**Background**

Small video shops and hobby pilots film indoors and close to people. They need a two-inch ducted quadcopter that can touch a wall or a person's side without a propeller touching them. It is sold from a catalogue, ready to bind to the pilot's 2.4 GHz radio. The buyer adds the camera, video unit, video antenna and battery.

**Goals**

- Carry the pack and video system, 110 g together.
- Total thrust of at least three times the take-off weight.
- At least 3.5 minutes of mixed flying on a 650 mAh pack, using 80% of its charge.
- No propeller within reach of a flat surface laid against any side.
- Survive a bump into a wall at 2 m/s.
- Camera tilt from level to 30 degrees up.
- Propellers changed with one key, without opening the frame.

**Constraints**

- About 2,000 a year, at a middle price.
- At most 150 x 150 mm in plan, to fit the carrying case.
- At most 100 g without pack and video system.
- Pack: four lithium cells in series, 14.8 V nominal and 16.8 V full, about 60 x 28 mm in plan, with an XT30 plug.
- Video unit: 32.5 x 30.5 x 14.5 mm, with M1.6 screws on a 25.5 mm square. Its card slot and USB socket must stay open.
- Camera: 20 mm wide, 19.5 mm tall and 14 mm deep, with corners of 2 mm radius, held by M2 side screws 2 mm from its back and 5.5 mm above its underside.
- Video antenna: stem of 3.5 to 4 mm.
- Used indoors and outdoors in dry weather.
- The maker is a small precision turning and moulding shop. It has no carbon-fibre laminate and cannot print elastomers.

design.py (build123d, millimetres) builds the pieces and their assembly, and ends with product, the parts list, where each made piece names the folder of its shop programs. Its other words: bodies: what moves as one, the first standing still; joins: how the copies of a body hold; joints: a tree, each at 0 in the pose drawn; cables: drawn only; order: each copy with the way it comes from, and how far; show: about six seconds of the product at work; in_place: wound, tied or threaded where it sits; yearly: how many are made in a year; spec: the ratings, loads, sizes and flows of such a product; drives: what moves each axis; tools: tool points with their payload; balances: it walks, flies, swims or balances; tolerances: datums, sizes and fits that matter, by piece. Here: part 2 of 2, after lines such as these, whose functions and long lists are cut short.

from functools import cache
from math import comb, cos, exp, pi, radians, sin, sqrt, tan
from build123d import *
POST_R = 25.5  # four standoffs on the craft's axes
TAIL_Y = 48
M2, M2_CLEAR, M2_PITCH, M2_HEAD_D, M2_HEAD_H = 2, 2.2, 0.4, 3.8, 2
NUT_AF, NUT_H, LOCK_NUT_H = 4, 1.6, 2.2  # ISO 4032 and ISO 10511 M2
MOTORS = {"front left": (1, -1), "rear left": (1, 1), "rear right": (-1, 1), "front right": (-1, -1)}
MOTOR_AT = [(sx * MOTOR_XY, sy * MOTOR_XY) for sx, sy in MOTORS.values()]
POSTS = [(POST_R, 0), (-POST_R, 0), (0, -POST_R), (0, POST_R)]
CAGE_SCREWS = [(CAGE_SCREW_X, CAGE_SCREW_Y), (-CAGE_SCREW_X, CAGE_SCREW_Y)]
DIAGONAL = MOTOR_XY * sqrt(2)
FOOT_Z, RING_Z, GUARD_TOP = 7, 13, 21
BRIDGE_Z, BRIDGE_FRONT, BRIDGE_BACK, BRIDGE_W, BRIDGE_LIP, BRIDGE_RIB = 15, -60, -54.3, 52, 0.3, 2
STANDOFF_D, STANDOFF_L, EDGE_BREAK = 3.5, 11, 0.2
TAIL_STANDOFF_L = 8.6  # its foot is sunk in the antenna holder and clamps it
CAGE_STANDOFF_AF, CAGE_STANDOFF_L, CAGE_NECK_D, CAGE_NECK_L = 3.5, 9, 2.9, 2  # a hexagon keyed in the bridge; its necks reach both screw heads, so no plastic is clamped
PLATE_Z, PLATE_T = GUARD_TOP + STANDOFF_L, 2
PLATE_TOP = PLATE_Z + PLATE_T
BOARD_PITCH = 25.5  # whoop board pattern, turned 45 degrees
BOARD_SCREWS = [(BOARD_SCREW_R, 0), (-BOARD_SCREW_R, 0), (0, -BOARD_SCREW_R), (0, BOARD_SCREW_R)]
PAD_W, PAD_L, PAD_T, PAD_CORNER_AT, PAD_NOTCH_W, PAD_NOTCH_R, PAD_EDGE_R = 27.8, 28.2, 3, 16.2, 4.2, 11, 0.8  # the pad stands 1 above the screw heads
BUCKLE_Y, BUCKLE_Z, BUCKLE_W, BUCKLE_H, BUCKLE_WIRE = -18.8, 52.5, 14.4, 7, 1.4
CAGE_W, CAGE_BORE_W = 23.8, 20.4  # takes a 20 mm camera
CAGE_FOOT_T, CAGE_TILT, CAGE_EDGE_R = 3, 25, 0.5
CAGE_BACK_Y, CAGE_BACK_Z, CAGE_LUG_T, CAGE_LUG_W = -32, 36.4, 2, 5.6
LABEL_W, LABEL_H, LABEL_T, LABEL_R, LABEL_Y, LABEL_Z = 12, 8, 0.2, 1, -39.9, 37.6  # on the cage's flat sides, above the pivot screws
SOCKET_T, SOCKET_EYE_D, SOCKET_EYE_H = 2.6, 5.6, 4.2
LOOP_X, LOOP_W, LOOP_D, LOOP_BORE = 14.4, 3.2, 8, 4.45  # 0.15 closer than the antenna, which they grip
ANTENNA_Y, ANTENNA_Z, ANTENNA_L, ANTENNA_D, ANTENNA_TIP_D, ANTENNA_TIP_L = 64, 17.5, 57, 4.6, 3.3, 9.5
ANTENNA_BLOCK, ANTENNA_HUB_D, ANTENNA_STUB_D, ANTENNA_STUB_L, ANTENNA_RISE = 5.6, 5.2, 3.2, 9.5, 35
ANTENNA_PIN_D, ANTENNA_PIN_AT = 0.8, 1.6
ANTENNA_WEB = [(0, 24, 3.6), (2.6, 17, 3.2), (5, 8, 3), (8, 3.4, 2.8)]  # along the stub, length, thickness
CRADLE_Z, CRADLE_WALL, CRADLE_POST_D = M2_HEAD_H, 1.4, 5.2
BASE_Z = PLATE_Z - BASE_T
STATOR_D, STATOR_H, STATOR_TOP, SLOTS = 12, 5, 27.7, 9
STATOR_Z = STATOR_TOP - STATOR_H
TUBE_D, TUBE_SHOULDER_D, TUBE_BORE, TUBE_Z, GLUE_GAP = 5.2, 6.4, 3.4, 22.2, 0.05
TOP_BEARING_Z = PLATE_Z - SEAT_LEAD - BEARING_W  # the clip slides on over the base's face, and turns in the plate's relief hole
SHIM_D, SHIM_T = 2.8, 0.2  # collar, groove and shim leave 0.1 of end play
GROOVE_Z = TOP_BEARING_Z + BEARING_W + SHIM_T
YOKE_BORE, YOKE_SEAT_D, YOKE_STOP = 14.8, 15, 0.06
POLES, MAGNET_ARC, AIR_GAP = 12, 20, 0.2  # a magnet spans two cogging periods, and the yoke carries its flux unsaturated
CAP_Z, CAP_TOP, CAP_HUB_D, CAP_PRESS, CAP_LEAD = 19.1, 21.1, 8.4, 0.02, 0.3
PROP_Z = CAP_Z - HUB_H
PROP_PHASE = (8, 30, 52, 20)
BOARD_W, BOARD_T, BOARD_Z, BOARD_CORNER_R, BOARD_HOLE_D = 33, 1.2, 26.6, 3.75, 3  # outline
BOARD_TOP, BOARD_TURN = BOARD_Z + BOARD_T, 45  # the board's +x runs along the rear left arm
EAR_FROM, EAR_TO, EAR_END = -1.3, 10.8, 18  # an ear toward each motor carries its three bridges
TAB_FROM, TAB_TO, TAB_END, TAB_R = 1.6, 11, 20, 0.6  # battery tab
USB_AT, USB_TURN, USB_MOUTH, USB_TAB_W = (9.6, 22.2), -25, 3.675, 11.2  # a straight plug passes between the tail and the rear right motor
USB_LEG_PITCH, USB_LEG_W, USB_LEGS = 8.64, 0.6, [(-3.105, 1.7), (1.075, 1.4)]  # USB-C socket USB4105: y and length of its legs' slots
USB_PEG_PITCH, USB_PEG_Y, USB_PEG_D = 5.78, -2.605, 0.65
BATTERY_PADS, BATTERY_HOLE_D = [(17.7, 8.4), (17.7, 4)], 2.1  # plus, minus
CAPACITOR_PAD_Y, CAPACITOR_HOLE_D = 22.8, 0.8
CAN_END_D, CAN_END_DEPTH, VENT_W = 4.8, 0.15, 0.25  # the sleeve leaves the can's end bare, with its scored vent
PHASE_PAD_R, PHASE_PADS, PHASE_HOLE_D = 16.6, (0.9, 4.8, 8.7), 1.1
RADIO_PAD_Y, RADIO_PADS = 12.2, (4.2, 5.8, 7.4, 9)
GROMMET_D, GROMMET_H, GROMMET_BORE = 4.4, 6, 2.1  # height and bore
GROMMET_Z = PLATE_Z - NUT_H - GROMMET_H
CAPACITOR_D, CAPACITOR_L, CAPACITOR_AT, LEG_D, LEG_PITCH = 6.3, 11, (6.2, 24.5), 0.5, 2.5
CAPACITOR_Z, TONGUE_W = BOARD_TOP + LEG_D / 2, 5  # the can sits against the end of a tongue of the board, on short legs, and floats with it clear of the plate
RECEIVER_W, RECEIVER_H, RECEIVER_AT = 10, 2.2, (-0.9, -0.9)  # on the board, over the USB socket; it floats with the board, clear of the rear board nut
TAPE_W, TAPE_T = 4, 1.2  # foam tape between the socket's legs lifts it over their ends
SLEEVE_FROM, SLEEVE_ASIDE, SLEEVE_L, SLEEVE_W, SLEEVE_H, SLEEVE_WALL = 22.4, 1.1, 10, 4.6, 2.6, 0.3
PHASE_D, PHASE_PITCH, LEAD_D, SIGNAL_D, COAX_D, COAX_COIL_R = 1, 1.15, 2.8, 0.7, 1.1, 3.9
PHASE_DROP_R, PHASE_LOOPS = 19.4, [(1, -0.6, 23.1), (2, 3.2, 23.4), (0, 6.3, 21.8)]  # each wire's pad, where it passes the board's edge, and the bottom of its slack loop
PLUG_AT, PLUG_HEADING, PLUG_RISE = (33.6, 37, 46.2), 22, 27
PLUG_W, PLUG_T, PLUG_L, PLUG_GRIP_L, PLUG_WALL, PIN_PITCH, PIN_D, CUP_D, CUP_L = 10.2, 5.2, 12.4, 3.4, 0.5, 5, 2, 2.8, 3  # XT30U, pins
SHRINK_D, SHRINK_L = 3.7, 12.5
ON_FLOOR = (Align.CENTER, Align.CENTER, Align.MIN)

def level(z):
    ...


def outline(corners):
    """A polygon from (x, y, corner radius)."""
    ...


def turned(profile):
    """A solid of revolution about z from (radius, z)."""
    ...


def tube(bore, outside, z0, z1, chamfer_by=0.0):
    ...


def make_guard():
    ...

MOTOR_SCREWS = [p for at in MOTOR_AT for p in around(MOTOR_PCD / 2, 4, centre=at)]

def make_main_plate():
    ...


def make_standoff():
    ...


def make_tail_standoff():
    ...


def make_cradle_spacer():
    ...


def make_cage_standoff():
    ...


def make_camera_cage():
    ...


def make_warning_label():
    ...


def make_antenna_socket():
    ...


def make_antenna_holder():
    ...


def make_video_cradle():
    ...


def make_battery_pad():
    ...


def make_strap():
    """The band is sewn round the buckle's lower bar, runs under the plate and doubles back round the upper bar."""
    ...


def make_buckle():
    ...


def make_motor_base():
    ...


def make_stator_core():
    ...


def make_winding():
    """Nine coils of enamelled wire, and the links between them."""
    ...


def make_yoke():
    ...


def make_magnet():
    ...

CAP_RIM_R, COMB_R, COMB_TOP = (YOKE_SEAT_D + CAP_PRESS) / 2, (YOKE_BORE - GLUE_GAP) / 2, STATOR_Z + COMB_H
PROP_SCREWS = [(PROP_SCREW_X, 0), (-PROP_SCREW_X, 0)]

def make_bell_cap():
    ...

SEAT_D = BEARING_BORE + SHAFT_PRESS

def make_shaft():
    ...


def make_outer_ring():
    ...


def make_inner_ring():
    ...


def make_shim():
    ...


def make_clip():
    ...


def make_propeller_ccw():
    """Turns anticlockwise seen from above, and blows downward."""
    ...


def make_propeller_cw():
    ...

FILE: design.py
# ================================================================ electrics
def along_arm(motor, radius, aside):
    """A point on the board: radius toward that motor, aside toward the nearer side of the craft."""
    sx, sy = list(MOTORS.values())[motor]
    x, y = sx * (radius + aside) / sqrt(2), sy * (radius - aside) / sqrt(2)
    return Vector(x, y).rotate(Axis.Z, -BOARD_TURN)


def off_board(point, z):
    """A point of the board's plan, in the craft."""
    return Vector(*tuple(point)[:2], z).rotate(Axis.Z, BOARD_TURN)


def on_board(x, y):
    """A point of the craft's plan, on the board."""
    return Vector(x, y).rotate(Axis.Z, -BOARD_TURN)


USB_PLACE = Pos(USB_AT) * Rot(Z=USB_TURN)
CAPACITOR_LEGS = [CAPACITOR_AT[0] + side * LEG_PITCH / 2 for side in (-1, 1)]  # plus, minus
CAPACITOR_HOLES = [on_board(x, CAPACITOR_PAD_Y) for x in CAPACITOR_LEGS]


@cache
def board_outline():
    with BuildSketch() as sketch:
        RectangleRounded(BOARD_W, BOARD_W, BOARD_CORNER_R)
        for motor in range(4):
            add(outline([(*tuple(along_arm(motor, *corner))[:2], 0) for corner in ((0, EAR_FROM), (EAR_END, EAR_FROM), (EAR_END, EAR_TO), (0, EAR_TO))]))
        with Locations((0, (TAB_FROM + TAB_TO) / 2)):
            Rectangle(TAB_END, TAB_TO - TAB_FROM, align=(Align.MIN, Align.CENTER))
        Rectangle(EAR_END, TAB_TO, align=(Align.MIN, Align.MIN))
        with Locations(Rot(Z=-BOARD_TURN) * Pos(CAPACITOR_AT)):
            Rectangle(TONGUE_W, BOARD_W / 2, align=(Align.CENTER, Align.MAX))
        with Locations(USB_PLACE * Pos(0, USB_MOUTH)):
            Rectangle(USB_TAB_W, BOARD_W / 2, align=(Align.CENTER, Align.MAX))
        for step in (TAB_R, -2 * TAB_R, TAB_R):  # rounds every corner
            offset(amount=step)
    return sketch.sketch


def make_flight_board():
    with BuildPart() as board:
        extrude(board_outline(), amount=BOARD_T)
        with GridLocations(BOARD_PITCH, BOARD_PITCH, 2, 2):
            Hole(BOARD_HOLE_D / 2)
        with Locations(*BATTERY_PADS):
            Hole(BATTERY_HOLE_D / 2)
        with Locations(*CAPACITOR_HOLES):
            Hole(CAPACITOR_HOLE_D / 2)
        with Locations(*[along_arm(m, PHASE_PAD_R, aside) for m in range(4) for aside in PHASE_PADS]):
            Hole(PHASE_HOLE_D / 2)
        with BuildSketch():
            for y, length in USB_LEGS:
                with Locations(USB_PLACE * Pos(0, y)):
                    with GridLocations(USB_LEG_PITCH, 0, 2, 1):
                        SlotOverall(length, USB_LEG_W, rotation=90)
            with Locations(USB_PLACE * Pos(0, USB_PEG_Y)):
                with GridLocations(USB_PEG_PITCH, 0, 2, 1):
                    Circle(USB_PEG_D / 2)
        extrude(amount=BOARD_T, mode=Mode.SUBTRACT)
    return board.part


def make_grommet():
    bore, neck, rim, top = GROMMET_BORE / 2, BOARD_HOLE_D / 2, GROMMET_D / 2, GROMMET_Z + GROMMET_H
    return turned([(bore, GROMMET_Z), (rim - 0.5, GROMMET_Z), (rim, GROMMET_Z + 0.8), (rim, BOARD_Z), (neck, BOARD_Z), (neck, BOARD_TOP), (rim, BOARD_TOP), (rim, top - 0.4), (rim - 0.4, top), (bore, top)])


def make_capacitor():
    (x, y), z, r = CAPACITOR_AT, CAPACITOR_Z, CAPACITOR_D / 2
    with BuildPart() as capacitor:
        with Locations(Plane((x, y, z), z_dir=(0, 1, 0))):
            add(turned([(0, 0), (r - 0.3, 0), (r, 0.3), (r, 1), (r - 0.3, 1.5), (r, 2), (r, CAPACITOR_L - 0.4), (r - 0.4, CAPACITOR_L), (0, CAPACITOR_L)]))
        end = Plane((x, y + CAPACITOR_L, z), z_dir=(0, 1, 0))
        with Locations(end):
            Hole(CAN_END_D / 2, CAN_END_DEPTH)
        with BuildSketch(end):
            for angle in (45, -45):
                Rectangle(CAN_END_D - 0.6, VENT_W, rotation=angle)
        extrude(amount=-2 * CAN_END_DEPTH, mode=Mode.SUBTRACT)
        for leg_x in CAPACITOR_LEGS:
            with BuildLine() as leg:
                FilletPolyline((leg_x, y + 1, z), (leg_x, CAPACITOR_PAD_Y, z), (leg_x, CAPACITOR_PAD_Y, BOARD_Z), radius=0.4)
            with BuildSketch(Plane(leg.wire() @ 0, z_dir=leg.wire() % 0)):
                Circle(LEG_D / 2)
            sweep(path=leg.wire())
    return capacitor.part


def make_receiver():
    with BuildPart() as receiver:
        Box(RECEIVER_W, RECEIVER_W, RECEIVER_H, align=ON_FLOOR)
        fillet(receiver.edges().filter_by(Axis.Y), 0.8)
    return receiver.part


def make_receiver_tape():
    with BuildPart() as tape:
        Box(TAPE_W, RECEIVER_W - 1, TAPE_T, align=ON_FLOOR)
    return tape.part


def make_receiver_antenna():
    half, r, tip = ANTENNA_L / 2, ANTENNA_D / 2, ANTENNA_TIP_D / 2
    with BuildPart() as antenna:
        with Locations(Plane.YZ):
            add(turned([(0, 0), (ANTENNA_HUB_D / 2, 0), (r, LOOP_X - LOOP_W / 2), (r, LOOP_X + LOOP_W / 2), (tip + 0.1, half - ANTENNA_TIP_L), (tip - 0.4, half - ANTENNA_TIP_L), (tip, half - ANTENNA_TIP_L + 0.5),
                        (tip, half - 1.6), (tip - 0.4, half - 0.6), (tip - 1.1, half), (0, half)]))
        mirror(about=Plane.YZ)
        stub = Plane((0, 0, 0), x_dir=(1, 0, 0), z_dir=(0, -cos(radians(ANTENNA_RISE)), sin(radians(ANTENNA_RISE))))
        with BuildSketch(stub.offset(-ANTENNA_BLOCK / 2)):
            RectangleRounded(ANTENNA_BLOCK, ANTENNA_BLOCK, 0.8)
        extrude(amount=ANTENNA_BLOCK)
        for along, length, thick in ANTENNA_WEB:
            with BuildSketch(stub.offset(along)):
                SlotOverall(length, thick)
        loft(ruled=True)
        with Locations(stub):
            add(turned([(0, 0), (r + 0.2, 0), (r + 0.2, 3.5), (ANTENNA_STUB_D / 2, 6), (ANTENNA_STUB_D / 2, ANTENNA_STUB_L), (0, ANTENNA_STUB_L)]))
        with BuildSketch(Plane(stub.origin + stub.z_dir * ANTENNA_PIN_AT, z_dir=stub.y_dir).offset(ANTENNA_BLOCK / 2)):  # the mark of the mould's pin
            Circle(ANTENNA_PIN_D / 2)
        extrude(amount=-1, mode=Mode.SUBTRACT)
    return antenna.part


def make_wire_sleeve():
    with BuildPart() as sleeve:
        with BuildSketch(Plane.YZ):
            RectangleRounded(SLEEVE_W, SLEEVE_H, 0.8)
            offset(amount=-SLEEVE_WALL, mode=Mode.SUBTRACT)
        extrude(amount=SLEEVE_L)
    return sleeve.part


def make_plug():
    """Along +x from the back of its body; the chamfered side is minus."""
    w, t = PLUG_W / 2, PLUG_T / 2
    section = outline([(w, -t, 0.5), (w, t, 0.5), (1.4 - w, t, 0.4), (-w, t - 1.4, 0.4), (-w, 1.4 - t, 0.4), (1.4 - w, -t, 0.4)])
    with BuildPart() as plug:
        with BuildSketch(Plane.YZ):
            add(section)
        extrude(amount=PLUG_L)
        with BuildSketch(Plane.YZ.offset(PLUG_L)):
            add(section)
            offset(amount=-PLUG_WALL, kind=Kind.INTERSECTION)
        extrude(amount=PLUG_GRIP_L + 1.5 - PLUG_L, mode=Mode.SUBTRACT)
        with BuildSketch(Plane.YZ.offset(PLUG_GRIP_L / 2)):  # grip groove
            Rectangle(2 * PLUG_W, 2 * PLUG_T)
            RectangleRounded(PLUG_W - 0.8, PLUG_T - 0.6, 1.4, mode=Mode.SUBTRACT)
        extrude(amount=PLUG_GRIP_L / 2, mode=Mode.SUBTRACT)
        with BuildSketch(Plane.YZ.offset(-CUP_L)):
            with GridLocations(PIN_PITCH, 0, 2, 1):
                Circle(PIN_D / 2)
        extrude(amount=CUP_L + PLUG_GRIP_L + 1.5, mode=Mode.SUBTRACT)
    return plug.part


def make_plug_pin():
    tip = PLUG_L - 1
    with BuildPart() as pin:
        with Locations(Plane.YZ):
            add(turned([(0, -CUP_L), (CUP_D / 2, -CUP_L), (CUP_D / 2, 0), (PIN_D / 2, 0), (PIN_D / 2, tip - 0.6), (PIN_D / 2 - 0.5, tip), (0, tip)]))
        with Locations((tip, 0, 0)):
            Box(8, 0.25, PIN_D, mode=Mode.SUBTRACT)
    return pin.part


def make_heat_shrink():
    with BuildPart() as shrink:
        with Locations(Plane.YZ):
            add(turned([(CUP_D / 2, 0), (SHRINK_D / 2 + 0.2, 0), (SHRINK_D / 2 + 0.2, -CUP_L - 1), (SHRINK_D / 2, -CUP_L - 3), (SHRINK_D / 2, -SHRINK_L), (CUP_D / 2 + 0.1, -SHRINK_L),
                        (CUP_D / 2 + 0.1, -CUP_L), (CUP_D / 2, -CUP_L)]))
    return shrink.part


# ================================================================ standard parts
def make_screw(length):
    """ISO 4762 M2."""
    r = M2_HEAD_D / 2
    with BuildPart() as screw:
        add(turned([(0, -length), (0.76, -length), (M2 / 2, 0.24 - length), (M2 / 2, 0), (r, 0), (r, M2_HEAD_H - 0.2), (r - 0.2, M2_HEAD_H), (0, M2_HEAD_H)]))
        with BuildSketch(level(M2_HEAD_H)):
            RegularPolygon(1.5 / 2, 6, major_radius=False)
        extrude(amount=-1.1, mode=Mode.SUBTRACT)
    return screw.part


def make_nut():
    with BuildPart() as nut:
        with BuildSketch():
            RegularPolygon(NUT_AF / 2, 6, major_radius=False)
        extrude(amount=NUT_H)
        add(tube(M2, 4.7, 0, NUT_H, 0.3), mode=Mode.INTERSECT)
    return nut.part


def make_lock_nut():
    with BuildPart() as nut:
        add(make_nut())
        add(turned([(M2 / 2, NUT_H), (1.9, NUT_H), (1.6, LOCK_NUT_H), (M2 / 2, LOCK_NUT_H)]))
    return nut.part


# ================================================================ assembly
MOTOR_PLACES = [Pos(x, y) for x, y in MOTOR_AT]
ROTOR_PLACES = [place * Rot(Z=phase) for place, phase in zip(MOTOR_PLACES, PROP_PHASE)]
ARM_ANGLES = (-45, 45, 135, -135)
BEARING_LEVELS = (TUBE_Z, TOP_BEARING_Z)
UPSIDE_DOWN = Rot(X=180)
PLUG_PLACE = Pos(PLUG_AT) * Rot(Z=PLUG_HEADING) * Rot(Y=-PLUG_RISE)
PIN_PLACES = [PLUG_PLACE * Pos(0, side * PIN_PITCH / 2) for side in (1, -1)]  # plus, minus
RECEIVER_PLACE = Pos(0, 0, BOARD_TOP + TAPE_T) * Rot(Z=BOARD_TURN) * USB_PLACE * Pos(RECEIVER_AT)
NUT_TURNS = (90, 90, 0, 0)

if __name__ == "__main__":
    standoff, cage_standoff, spacer, nut, lock_nut = make_standoff(), make_cage_standoff(), make_cradle_spacer(), make_nut(), make_lock_nut()
    grommet, sleeve, pin, shrink, label = make_grommet(), make_wire_sleeve(), make_plug_pin(), make_heat_shrink(), make_warning_label()
    base, core, winding, outer_ring, inner_ring, shim, clip = make_motor_base(), make_stator_core(), make_winding(), make_outer_ring(), make_inner_ring(), make_shim(), make_clip()
    yoke, magnet, cap, shaft, ccw, cw = make_yoke(), make_magnet(), make_bell_cap(), make_shaft(), make_propeller_ccw(), make_propeller_cw()
    screw = {length: make_screw(length) for length in (4, 6, 8, 12, 14, 22)}
    assembly = Compound(children=[
        Pos(0, 0, PLATE_Z) * make_main_plate(),  # Main plate-1
        Pos(0, 0, 0) * make_guard(),  # Guard-1
        Pos(0, 0, 0) * make_camera_cage(),  # Camera cage-1
        Pos(0, 0, 0) * make_antenna_socket(),  # Antenna socket-1
        Pos(0, 0, 0) * make_antenna_holder(),  # Antenna holder-1
        Pos(0, 0, 0) * make_video_cradle(),  # Video cradle-1
        *[Pos(x, y, GUARD_TOP) * standoff for x, y in POSTS],  # Standoff
        Pos(0, TAIL_Y, PLATE_Z - TAIL_STANDOFF_L) * make_tail_standoff(),  # Tail standoff-1
        *[Pos(x, y, BRIDGE_Z) * cage_standoff for x, y in CAGE_SCREWS],  # Cage standoff
        *[Pos(x, y, RING_Z) * UPSIDE_DOWN * spacer for x, y in POSTS],  # Cradle spacer
        Pos(0, 0, PLATE_TOP) * make_battery_pad(),  # Battery pad-1
        Pos(0, 0, 0) * make_strap(),  # Strap-1
        Pos(0, BUCKLE_Y, BUCKLE_Z) * make_buckle(),  # Buckle-1
        *[Pos(side * CAGE_W / 2, LABEL_Y, LABEL_Z) * Rot(X=-CAGE_TILT) * Rot(Z=turn) * label for side, turn in ((1, 0), (-1, 180))],  # Warning label
        *[place * base for place in MOTOR_PLACES],  # Motor base
        *[place * Rot(Z=angle) * core for place, angle in zip(MOTOR_PLACES, ARM_ANGLES)],  # Stator core
        *[place * Rot(Z=angle) * winding for place, angle in zip(MOTOR_PLACES, ARM_ANGLES)],  # Stator winding
        *[place * Pos(0, 0, z) * outer_ring for place in MOTOR_PLACES for z in BEARING_LEVELS],  # Bearing outer ring
        *[place * Pos(0, 0, z) * inner_ring for place in ROTOR_PLACES for z in BEARING_LEVELS],  # Bearing inner ring
        *[place * shaft for place in ROTOR_PLACES],  # Motor shaft
        *[place * cap for place in ROTOR_PLACES],  # Bell cap
        *[place * yoke for place in ROTOR_PLACES],  # Rotor yoke
        *[place * Rot(Z=360 / POLES * k) * magnet for place in ROTOR_PLACES for k in range(POLES)],  # Magnet
        *[place * Pos(0, 0, GROOVE_Z - SHIM_T) * shim for place in ROTOR_PLACES],  # Shim
        *[place * Pos(0, 0, GROOVE_Z) * clip for place in ROTOR_PLACES],  # Shaft clip
        *[place * ccw for place in ROTOR_PLACES[0::2]],  # Propeller CCW
        *[place * cw for place in ROTOR_PLACES[1::2]],  # Propeller CW
        *[place * Pos(x, y, PROP_Z) * UPSIDE_DOWN * screw[6] for place in ROTOR_PLACES for x, y in PROP_SCREWS],  # Propeller screw
        *[Pos(x, y, PLATE_TOP) * screw[4] for x, y in MOTOR_SCREWS],  # Motor screw
        *[Pos(x, y, PLATE_TOP) * screw[6] for x, y in POSTS[:2]],  # Side screw
        Pos(0, -POST_R, PLATE_TOP + CAGE_LUG_T) * screw[8],  # Top screw-1
        Pos(0, POST_R, PLATE_TOP + SOCKET_T) * screw[8],  # Top screw-2
        Pos(0, TAIL_Y, PLATE_Z + SOCKET_EYE_H) * screw[8],  # Top screw-3
        Pos(0, TAIL_Y, BRIDGE_Z) * UPSIDE_DOWN * screw[12],  # Tail screw-1
        *[Pos(x, y, CRADLE_Z) * UPSIDE_DOWN * screw[22] for x, y in POSTS],  # Cradle screw
        *[Pos(x, y, GUARD_TOP + CAGE_FOOT_T) * screw[4] for x, y in CAGE_SCREWS],  # Cage screw
        *[Pos(x, y, BRIDGE_Z) * UPSIDE_DOWN * screw[4] for x, y in CAGE_SCREWS],  # Bridge screw
        *[Pos(x, y, PLATE_TOP) * screw[14] for x, y in BOARD_SCREWS],  # Board screw
        *[Pos(x, y, PLATE_Z - NUT_H) * Rot(Z=turn) * nut for (x, y), turn in zip(BOARD_SCREWS, NUT_TURNS)],  # Board nut

        *[Pos(x, y, GROMMET_Z) * Rot(Z=turn) * UPSIDE_DOWN * lock_nut for (x, y), turn in zip(BOARD_SCREWS, NUT_TURNS)],  # Lock nut
        *[Pos(x, y) * grommet for x, y in BOARD_SCREWS],  # Grommet
        Pos(0, 0, BOARD_Z) * Rot(Z=BOARD_TURN) * make_flight_board(),  # Flight board-1
        Pos(0, 0, 0) * make_capacitor(),  # Capacitor-1
        RECEIVER_PLACE * make_receiver(),  # Receiver-1
        RECEIVER_PLACE * Pos(0, 0, -TAPE_T) * make_receiver_tape(),  # Receiver tape-1
        Pos(0, ANTENNA_Y, ANTENNA_Z) * make_receiver_antenna(),  # Receiver antenna-1
        *[Pos(off_board(along_arm(m, SLEEVE_FROM, SLEEVE_ASIDE), PLATE_Z - SLEEVE_H / 2)) * Rot(Z=angle) * sleeve for m, angle in enumerate(ARM_ANGLES)],  # Wire sleeve
        PLUG_PLACE * make_plug(),  # Battery plug-1
        *[place * pin for place in PIN_PLACES],  # Plug pin
        PIN_PLACES[0] * shrink,  # Red heat-shrink-1
        PIN_PLACES[1] * shrink,  # Black heat-shrink-1
    ])


def copies(name, first, last=None):
    return [f"{name}-{k}" for k in range(first, (last or first) + 1)]


def of_motor(name, motor, each=1):
    return copies(name, motor * each + 1, (motor + 1) * each)


def propeller_of(motor):
    return f"Propeller {'CW' if motor % 2 else 'CCW'}-{motor // 2 + 1}"


def rotor_copies(motor):
    singles = [name for piece in ("Motor shaft", "Bell cap", "Rotor yoke", "Shim", "Shaft clip") for name in of_motor(piece, motor)]
    return [*singles, *of_motor("Bearing inner ring", motor, 2), *of_motor("Magnet", motor, POLES), *of_motor("Propeller screw", motor, 2), propeller_of(motor)]


def motor_joins(motor):
    n = motor + 1
    return [[f"Stator core-{n}", f"Motor base-{n}", "glue"], [f"Motor shaft-{n}", f"Bell cap-{n}", "press"], [f"Bell cap-{n}", f"Rotor yoke-{n}", "press"],
            [f"Shaft clip-{n}", f"Motor shaft-{n}", "snap"], [f"Wire sleeve-{n}", "Main plate-1", "glue"], [f"Grommet-{n}", "Flight board-1", "snap"],
            *[[ring, f"Motor base-{n}", "press"] for ring in of_motor("Bearing outer ring", motor, 2)],  # lightly, with retaining compound
            *[[name, f"{bed}-{n}", "glue"] for name in of_motor("Magnet", motor, POLES) for bed in ("Rotor yoke", "Bell cap")]]  # epoxy on its back and in its seat


UP, DOWN = [0, 0, 1], [0, 0, -1]


def put(names, way, travel):
    return {"put": names, "from": way, "travel": travel}


def motor_steps(motor):
    n, phase = motor + 1, radians(PROP_PHASE[motor])
    lower, upper = zip(of_motor("Bearing outer ring", motor, 2), of_motor("Bearing inner ring", motor, 2))
    # Once its glue has cured, each bell is balanced on its own shaft to grade G6.3, with epoxy putty inside the cap's rim.
    bell = [{"put": [f"Bell cap-{n}"]}, put([f"Motor shaft-{n}"], UP, 10), put([f"Rotor yoke-{n}"], UP, 15), put(of_motor("Magnet", motor, POLES), UP, 12)]
    return {"group": f"motor {n}", "steps": [
        {"put": [f"Motor base-{n}"]}, put(list(lower), DOWN, 5), put(list(upper), UP, 6), put([f"Stator core-{n}", f"Stator winding-{n}"], DOWN, 10),
        {"group": f"bell {n}", "steps": bell}, put([f"@bell {n}"], DOWN, 15), put([f"Shim-{n}"], UP, 4), put([f"Shaft clip-{n}"], [-cos(phase), -sin(phase), 0], 10)]}


def cable(d, finish, points, given):
    """A lead on the frame. given: its way at the first and last point, and at any other, by the point's number."""
    points = [Vector(p) for p in points]
    ways = [Vector(given[k]) if k in given else (p - points[k - 1]).normalized() + (points[k + 1] - p).normalized() for k, p in enumerate(points)]
    return {"d": d, "finish": finish, "through": [["frame", [round(v, 2) for v in p], [round(v, 3) for v in way.normalized()]] for p, way in zip(points, ways)]}


def phase_wire(motor, phase):
    """Through the sleeve, down past the board's edge, and in a slack loop up into its pad from the open underside."""
    lane, run_z, (pad, drop, low) = (phase - 1) * PHASE_PITCH, PLATE_Z - SLEEVE_H / 2, PHASE_LOOPS[phase]
    run, hole = lane + SLEEVE_ASIDE, PHASE_PADS[pad]
    bend_z = low + Vector(PHASE_DROP_R - PHASE_PAD_R, drop - hole).length / 2
    route = [(DIAGONAL - 4.9, lane, STATOR_TOP + 1.1), (DIAGONAL - 7.6, lane, 30.4), (SLEEVE_FROM + SLEEVE_L + 3, run - 0.3, run_z), (SLEEVE_FROM + SLEEVE_L, run, run_z), (SLEEVE_FROM, run, run_z),
             (PHASE_DROP_R, drop, bend_z), ((PHASE_DROP_R + PHASE_PAD_R) / 2, (drop + hole) / 2, low), (PHASE_PAD_R, hole, bend_z), (PHASE_PAD_R, hole, BOARD_TOP)]
    points = [off_board(along_arm(motor, radius, aside), z) for radius, aside, z in route]
    return cable(PHASE_D, "black rubber", points, {0: points[1] - points[0] + Vector(0, 0, 1.5), 4: points[4] - points[3], 5: DOWN, 6: points[7] - points[5], 7: UP, 8: UP})


def battery_lead(pole):
    """From its pad through the slot in the rear left arm to the plug."""
    start, bends = [((0.9, 0.5, 0.4), [(11.9, 22.6, 32.7), (16.4, 31.1, 38)]), ((0.3, 1, 0.9), [(13.7, 20.9, 34.3), (18.5, 27.5, 37.3)])][pole]
    cup, mouth = ((PIN_PLACES[pole] * Pos(-x, 0, 0)).position for x in (CUP_L, SHRINK_L))
    return cable(LEAD_D, ("#e02a1e plastic", "black rubber")[pole], [off_board(BATTERY_PADS[pole], BOARD_TOP), *bends, mouth, cup], {0: start, 4: cup - mouth})


def at_receiver(x, y):
    return (RECEIVER_PLACE * Pos(x, y, RECEIVER_H / 2)).position


def radio_wire(k):
    pad, end = off_board((RADIO_PADS[k], RADIO_PAD_Y), BOARD_TOP), at_receiver(1.6 * (k - 1.5), -RECEIVER_W / 2)
    chord, way = (end - pad).normalized(), at_receiver(0, 1) - at_receiver(0, 0)
    return cable(SIGNAL_D, ("black", "red", "yellow", "white")[k] + " plastic", [pad, end], {0: chord * 2 * chord.dot(way) - way, 1: way})


def coax():
    """It plugs into the receiver, and its spare length is wound round the tail standoff."""
    stub = Vector(0, -cos(radians(ANTENNA_RISE)), sin(radians(ANTENNA_RISE)))
    coil = [(COAX_COIL_R * cos(radians(a)), TAIL_Y + COAX_COIL_R * sin(radians(a)), 30.9 - a / 240) for a in range(0, 721, 45)]
    points = [at_receiver(3, RECEIVER_W / 2), (-6.6, 33.5, 30.2), (-1, 39.6, 30.8), (2.9, 44.2, 31), *coil, (2, 52.6, 27.2), Vector(0, ANTENNA_Y, ANTENNA_Z) + stub * ANTENNA_STUB_L]
    return cable(COAX_D, "black rubber", points, {0: at_receiver(0, 1) - at_receiver(0, 0), len(points) - 1: -stub})


TORQUE_PER_AMP = 60 / (2 * pi * 5500)  # N m per A at 5500 rpm/V
RATED_AMPS, PEAK_AMPS = 4.5, 8  # steady, and in bursts
# On 14.8 V, with 0.49 ohm in winding and bridge, full throttle settles at 7.3 A and 12 mN m; a hover at 190 g takes 31,000 rpm and 2 A in the winding.
LOADED_RPM, FULL_THRUST = 62000, 1.9  # at full throttle; thrust in N
STATOR = f"wound motor stator 1205, 9 slots, insulated laminations 0.2 thick, 5500 rpm/V, 16.8 V {PEAK_AMPS} A peak"
BEARING = "ball bearing 672ZZ 2 x 4 x 2, radial play MC5 (13 to 20 um)"  # wide play, since the pressed seat closes the thin outer ring
SPINS = [f"{name} rotor" for name in MOTORS]
PRINTED = {"material": "PA12", "finish": "#232325 plastic"}
SCREW_FINISH = "#6f6a66 steel"


def spin(*turns):
    """Turns made so far by each rotor; neighbours turn in opposite senses."""
    return {joint: 360 * n * sense for joint, n, sense in zip(SPINS, turns, (1, -1, 1, -1))}


product = {
    "name": "Two-inch cinewhoop FPV quadcopter",
    "yearly": 2000,
    "pieces": {
        "Main plate": {"folder": "main_plate", "material": "phenolic laminate", "finish": "#333436 plastic"},
        "Guard": {"folder": "guard", "material": "PC", "finish": "clear #5e5a57 plastic"},
        "Camera cage": {"folder": "camera_cage", **PRINTED},
        "Antenna socket": {"folder": "antenna_socket", **PRINTED},
        "Antenna holder": {"folder": "antenna_holder", **PRINTED},
        "Video cradle": {"folder": "video_cradle", **PRINTED, "material": "ASA"},  # ASA bears the video unit's heat
        "Cradle spacer": {"folder": "cradle_spacer", "material": "aluminium 6061-T6", "finish": "aluminium"},
        **{name: {"folder": name.lower().replace(" ", "_"), "material": "aluminium 6061-T6", "finish": "#55565a anodised aluminium",
                  "threads": [{"male": False, "d": M2, "pitch": M2_PITCH, "from": [0, 0, 0], "to": [0, 0, length]}]}
           for name, length in (("Standoff", STANDOFF_L), ("Tail standoff", TAIL_STANDOFF_L), ("Cage standoff", CAGE_STANDOFF_L))},
        "Battery pad": {"folder": "battery_pad", "material": "rubber", "finish": "#dfe1e2 plastic"},
        "Motor base": {"folder": "motor_base", "material": "aluminium 6061-T6", "finish": "#5b5d60 anodised aluminium"},
        "Motor shaft": {"folder": "motor_shaft", "material": "stainless steel 420", "finish": "stainless steel"},
        "Bell cap": {"folder": "bell_cap", "material": "aluminium 6061-T6", "finish": "#c8321e anodised aluminium"},
        "Rotor yoke": {"folder": "rotor_yoke", "material": "free-cutting steel 11SMnPb30", "finish": "#8b8d90 nickel steel"},
        "Propeller CCW": {"folder": "propeller_ccw", "material": "PC", "finish": "clear"},
        "Propeller CW": {"folder": "propeller_cw", "material": "PC", "finish": "clear"},
        "Flight board": {"folder": "flight_board", "material": "FR4", "finish": "black plastic"},
        "Stator core": {"bought": STATOR, "material": "electrical steel M270-35A", "finish": "#2a2c2b paint", "grams": 1.7},
        "Stator winding": {"bought": STATOR, "material": "copper", "finish": "copper", "grams": 0.7},
        "Magnet": {"bought": "arc magnet N52H 5 x 2.5 x 1.2", "material": "steel", "finish": "nickel", "grams": 0.104},
        "Bearing outer ring": {"bought": BEARING, "material": "bearing steel 100Cr6", "finish": "steel", "grams": 0.06},
        "Bearing inner ring": {"bought": BEARING, "material": "bearing steel 100Cr6", "finish": "steel", "grams": 0.04},
        "Shim": {"bought": "shim washer 2 x 2.8 x 0.2", "material": "brass C260", "finish": "brass"},
        "Shaft clip": {"bought": "E-clip DIN 6799 for a 1.2 groove, 0.3 thick", "material": "spring steel", "finish": "blackened steel"},
        "Strap": {"bought": "hook-and-loop battery strap 10 x 180 with buckle", "material": "fabric", "finish": "#2b2b2d fabric", "grams": 1.8},
        "Buckle": {"bought": "hook-and-loop battery strap 10 x 180 with buckle", "material": "stainless steel 304", "finish": "chrome", "grams": 0.45},
        "Warning label": {"bought": "high-tack vinyl label 12 x 8 x 0.2, yellow, printed FINGERS OUT OF DUCTS", "material": "PVC", "finish": "#f5c431 plastic"},
        "Grommet": {"bought": "silicone damping grommet M2 4.4 x 6", "material": "silicone", "finish": "#3d9db3 rubber"},
        "Capacitor": {"bought": "low-ESR electrolytic capacitor 220 uF 25 V 6.3 x 11", "material": "aluminium", "finish": "#b79a2a plastic", "grams": 0.6},
        "Receiver": {"bought": "2.4 GHz radio receiver 5 V 0.3 W, 10 x 10, in heat-shrink", "material": "FR4", "finish": "black plastic", "grams": 0.5},
        "Receiver tape": {"bought": "double-sided foam tape 1.2", "material": "rubber", "finish": "black rubber"},
        "Receiver antenna": {"bought": "2.4 GHz T antenna with coax", "material": "PVC", "finish": "#2a2a2c plastic", "grams": 1.2},
        "Wire sleeve": {"bought": "clear self-adhesive wire sleeve 4.6 x 2.6", "material": "PVC", "finish": "clear"},
        "Battery plug": {"bought": "XT30U plug with pins, 15 A steady, 30 A for a minute", "material": "PA6", "finish": "#f5c431 plastic", "grams": 0.35},
        "Plug pin": {"bought": "XT30U plug with pins, 15 A steady, 30 A for a minute", "material": "brass C360", "finish": "gold", "grams": 0.3},
        "Red heat-shrink": {"bought": "heat-shrink sleeve 4, red", "material": "rubber", "finish": "#f0584a rubber"},
        "Black heat-shrink": {"bought": "heat-shrink sleeve 4, black", "material": "rubber", "finish": "black rubber"},
        "Board nut": {"bought": "ISO4032 M2"},
        "Lock nut": {"bought": "ISO10511 M2"},
        # Screws that close on metal take 0.1 N m, the tail, top and propeller screws 0.04.
        # Every screw has a nylon locking patch on its thread, since liquid locker would craze the polycarbonate
        **{name: {"bought": f"ISO4762 M2x{length}", "finish": SCREW_FINISH} for name, length in
           (("Motor screw", 4), ("Cage screw", 4), ("Bridge screw", 4), ("Side screw", 6), ("Propeller screw", 6), ("Top screw", 8), ("Tail screw", 12), ("Board screw", 14), ("Cradle screw", 22))},
    },
    "bodies": {"frame": ["Main plate-1"], **{joint: rotor_copies(motor) for motor, joint in enumerate(SPINS)}},
    "joins": [
        *[join for motor in range(4) for join in motor_joins(motor)],
        ["Battery pad-1", "Main plate-1", "glue"], ["Capacitor-1", "Flight board-1", "solder"], ["Receiver antenna-1", "Antenna holder-1", "snap"],
        ["Receiver tape-1", "Flight board-1", "glue"], ["Receiver-1", "Receiver tape-1", "glue"],
        ["Strap-1", "Main plate-1", "tie"],  # threaded through two slots and closed by its hook and loop
        ["Warning label-1", "Camera cage-1", "glue"], ["Warning label-2", "Camera cage-1", "glue"],
        ["Red heat-shrink-1", "Plug pin-1", "crimp"], ["Black heat-shrink-1", "Plug pin-2", "crimp"],  # shrunk by hot air over the soldered cups
    ],
    "tolerances": {  # the bell's two press fits, which stay tight at both ends of their bands
        "Rotor yoke": {"features": [{"at": [YOKE_SEAT_D / 2, 0, CAP_TOP], "size": "JS7"}]},
        "Bell cap": {"features": [{"at": [CAP_RIM_R, 0, CAP_TOP], "size": "js7"}]},
        "Motor shaft": {"features": [{"at": [SEAT_D / 2, 0, (CAP_Z + CAP_TOP) / 2], "size": "js6"}]},
    },
    "joints": [{"name": joint, "type": "hinge", "on": "frame", "moves": joint, "at": [x, y, STATOR_Z], "axis": UP} for joint, (x, y) in zip(SPINS, MOTOR_AT)],
    "drives": [{"joint": joint, "by": [f"Stator core-{motor + 1}", f"Magnet-{motor * POLES + 1}"], "rated": round(RATED_AMPS * TORQUE_PER_AMP, 4), "peak": round(PEAK_AMPS * TORQUE_PER_AMP, 4),
                "speed": LOADED_RPM * 6, "brake": False} for motor, joint in enumerate(SPINS)],
    "tools": [{"on": "Battery pad-1", "at": [0, 0, PLATE_TOP + PAD_T], "payload_kg": 0.11}],  # the pack, and the video system that sits in bay and cage, taken together
    "balances": True,
    # Rails:
    #   VBAT  14.8 V (16.8 full) from the 4S pack, by the XT30 plug and two 16 AWG leads; 4 A in a hover, 7 A on average, 30 A at full throttle; past the capacitor and an 18 V surge diode,
    #         through the shunts to four bridges (30 V, 35 A, 4 milliohm switches) and the video socket
    #   +9V   20 mA from a linear regulator: the four gate drivers
    #   +5V   1 A from the board's step-down converter or from USB, each behind its own diode: receiver, and the 3.3 V regulator
    #   +3V3  0.3 A: flight processor, inertial sensor and the four commutating processors
    # Each motor hangs on three half bridges of its own by three 26 AWG phase wires (8 A peak); its back EMF gives the rotor's angle, and the bridge brakes it.
    # The receiver has four wires (ground, 5 V, TX, RX) to the flight processor's UART, and a coax to the T antenna.
    # The pack is the buyer's. There is no switch or fuse: disarming or loss of the link stops the bridges, and pulling the plug isolates them.
    "cables": [*[battery_lead(pole) for pole in (0, 1)], *[phase_wire(motor, phase) for motor in range(4) for phase in range(3)], *[radio_wire(k) for k in range(4)], coax()],
    "order": [
        {"put": ["Main plate-1"]},
        put(["Battery pad-1"], UP, 10),
        put(copies("Board screw", 1, 4), UP, 15),
        put(copies("Board nut", 1, 4), DOWN, 12),
        {"put": ["Strap-1", "Buckle-1"], "in_place": "threaded"},
        put(copies("Wire sleeve", 1, 4), DOWN, 10),
        *[step for motor in range(4) for step in (motor_steps(motor), put([f"@motor {motor + 1}"], DOWN, 15), put(of_motor("Motor screw", motor, 4), UP, 8))],
        # Capacitor, receiver and both battery leads are soldered on the bench; the leads go up through the arm's slot as the board is raised, and get their plug above it.
        {"group": "board", "steps": [{"put": ["Flight board-1"]}, put(copies("Grommet", 1, 4), UP, 8), put(["Capacitor-1", "Receiver tape-1"], UP, 10), put(["Receiver-1"], UP, 10)]},
        put(["@board"], DOWN, 20),  # the motor wires are then soldered from below, before the guard goes on
        put(copies("Lock nut", 1, 4), DOWN, 6),
        {"group": "plug", "steps": [{"put": ["Battery plug-1", *copies("Plug pin", 1, 2)]},
                                    put(["Red heat-shrink-1", "Black heat-shrink-1"], list((PLUG_PLACE * Pos(-1, 0, 0)).position - Vector(PLUG_AT)), 5)]},
        put(["@plug"], UP, 20),
        {"group": "duct", "steps": [{"put": ["Guard-1"]}, {"group": "cradle", "steps": [{"put": ["Video cradle-1"]}, put(copies("Cradle spacer", 1, 4), UP, 15)]},
                                    put(["@cradle"], DOWN, 15), put(copies("Standoff", 1, 4), UP, 10), put(copies("Cradle screw", 1, 4), DOWN, 25),
                                    put(["Antenna holder-1"], UP, 20), put(["Tail standoff-1", *copies("Cage standoff", 1, 2)], UP, 10),
                                    put(["Tail screw-1", *copies("Bridge screw", 1, 2)], DOWN, 15), put(["Receiver antenna-1"], DOWN, 15)]},
        put(["@duct"], DOWN, 35),
        put(copies("Side screw", 1, 2), UP, 10),
        put(["Camera cage-1", "Antenna socket-1"], UP, 30),
        put([*copies("Top screw", 1, 3), *copies("Cage screw", 1, 2)], UP, 15),
        put(["Warning label-1"], [1, 0, 0], 10),
        put(["Warning label-2"], [-1, 0, 0], 10),
        put([propeller_of(motor) for motor in range(4)], DOWN, 20),
        put(copies("Propeller screw", 1, 8), DOWN, 10),
    ],
    "show": [
        {"move": spin(0.6, 0.6, 0.6, 0.6), "seconds": 1.2},
        {"move": spin(3, 3, 3, 3), "seconds": 1.5, "steady": True},
        {"move": spin(4.4, 5.2, 5.2, 4.4), "seconds": 1.1, "steady": True},
        {"move": spin(6.6, 7.4, 6.6, 5.8), "seconds": 1.1, "steady": True},
        {"move": spin(8.8, 8.8, 8.8, 7.2), "seconds": 1.1, "steady": True},
    ],
    "spec": {"size": [128.6, None, None], "grams": 82, "volts": 14.8, "watts": 110,  # estimates: mass without video system and battery, mean power in flight with them
             "loads": [{"on": f"Motor base-{motor + 1}", "newtons": FULL_THRUST, "way": UP, "at": [x, y, BASE_Z]} for motor, (x, y) in enumerate(MOTOR_AT)]},
}
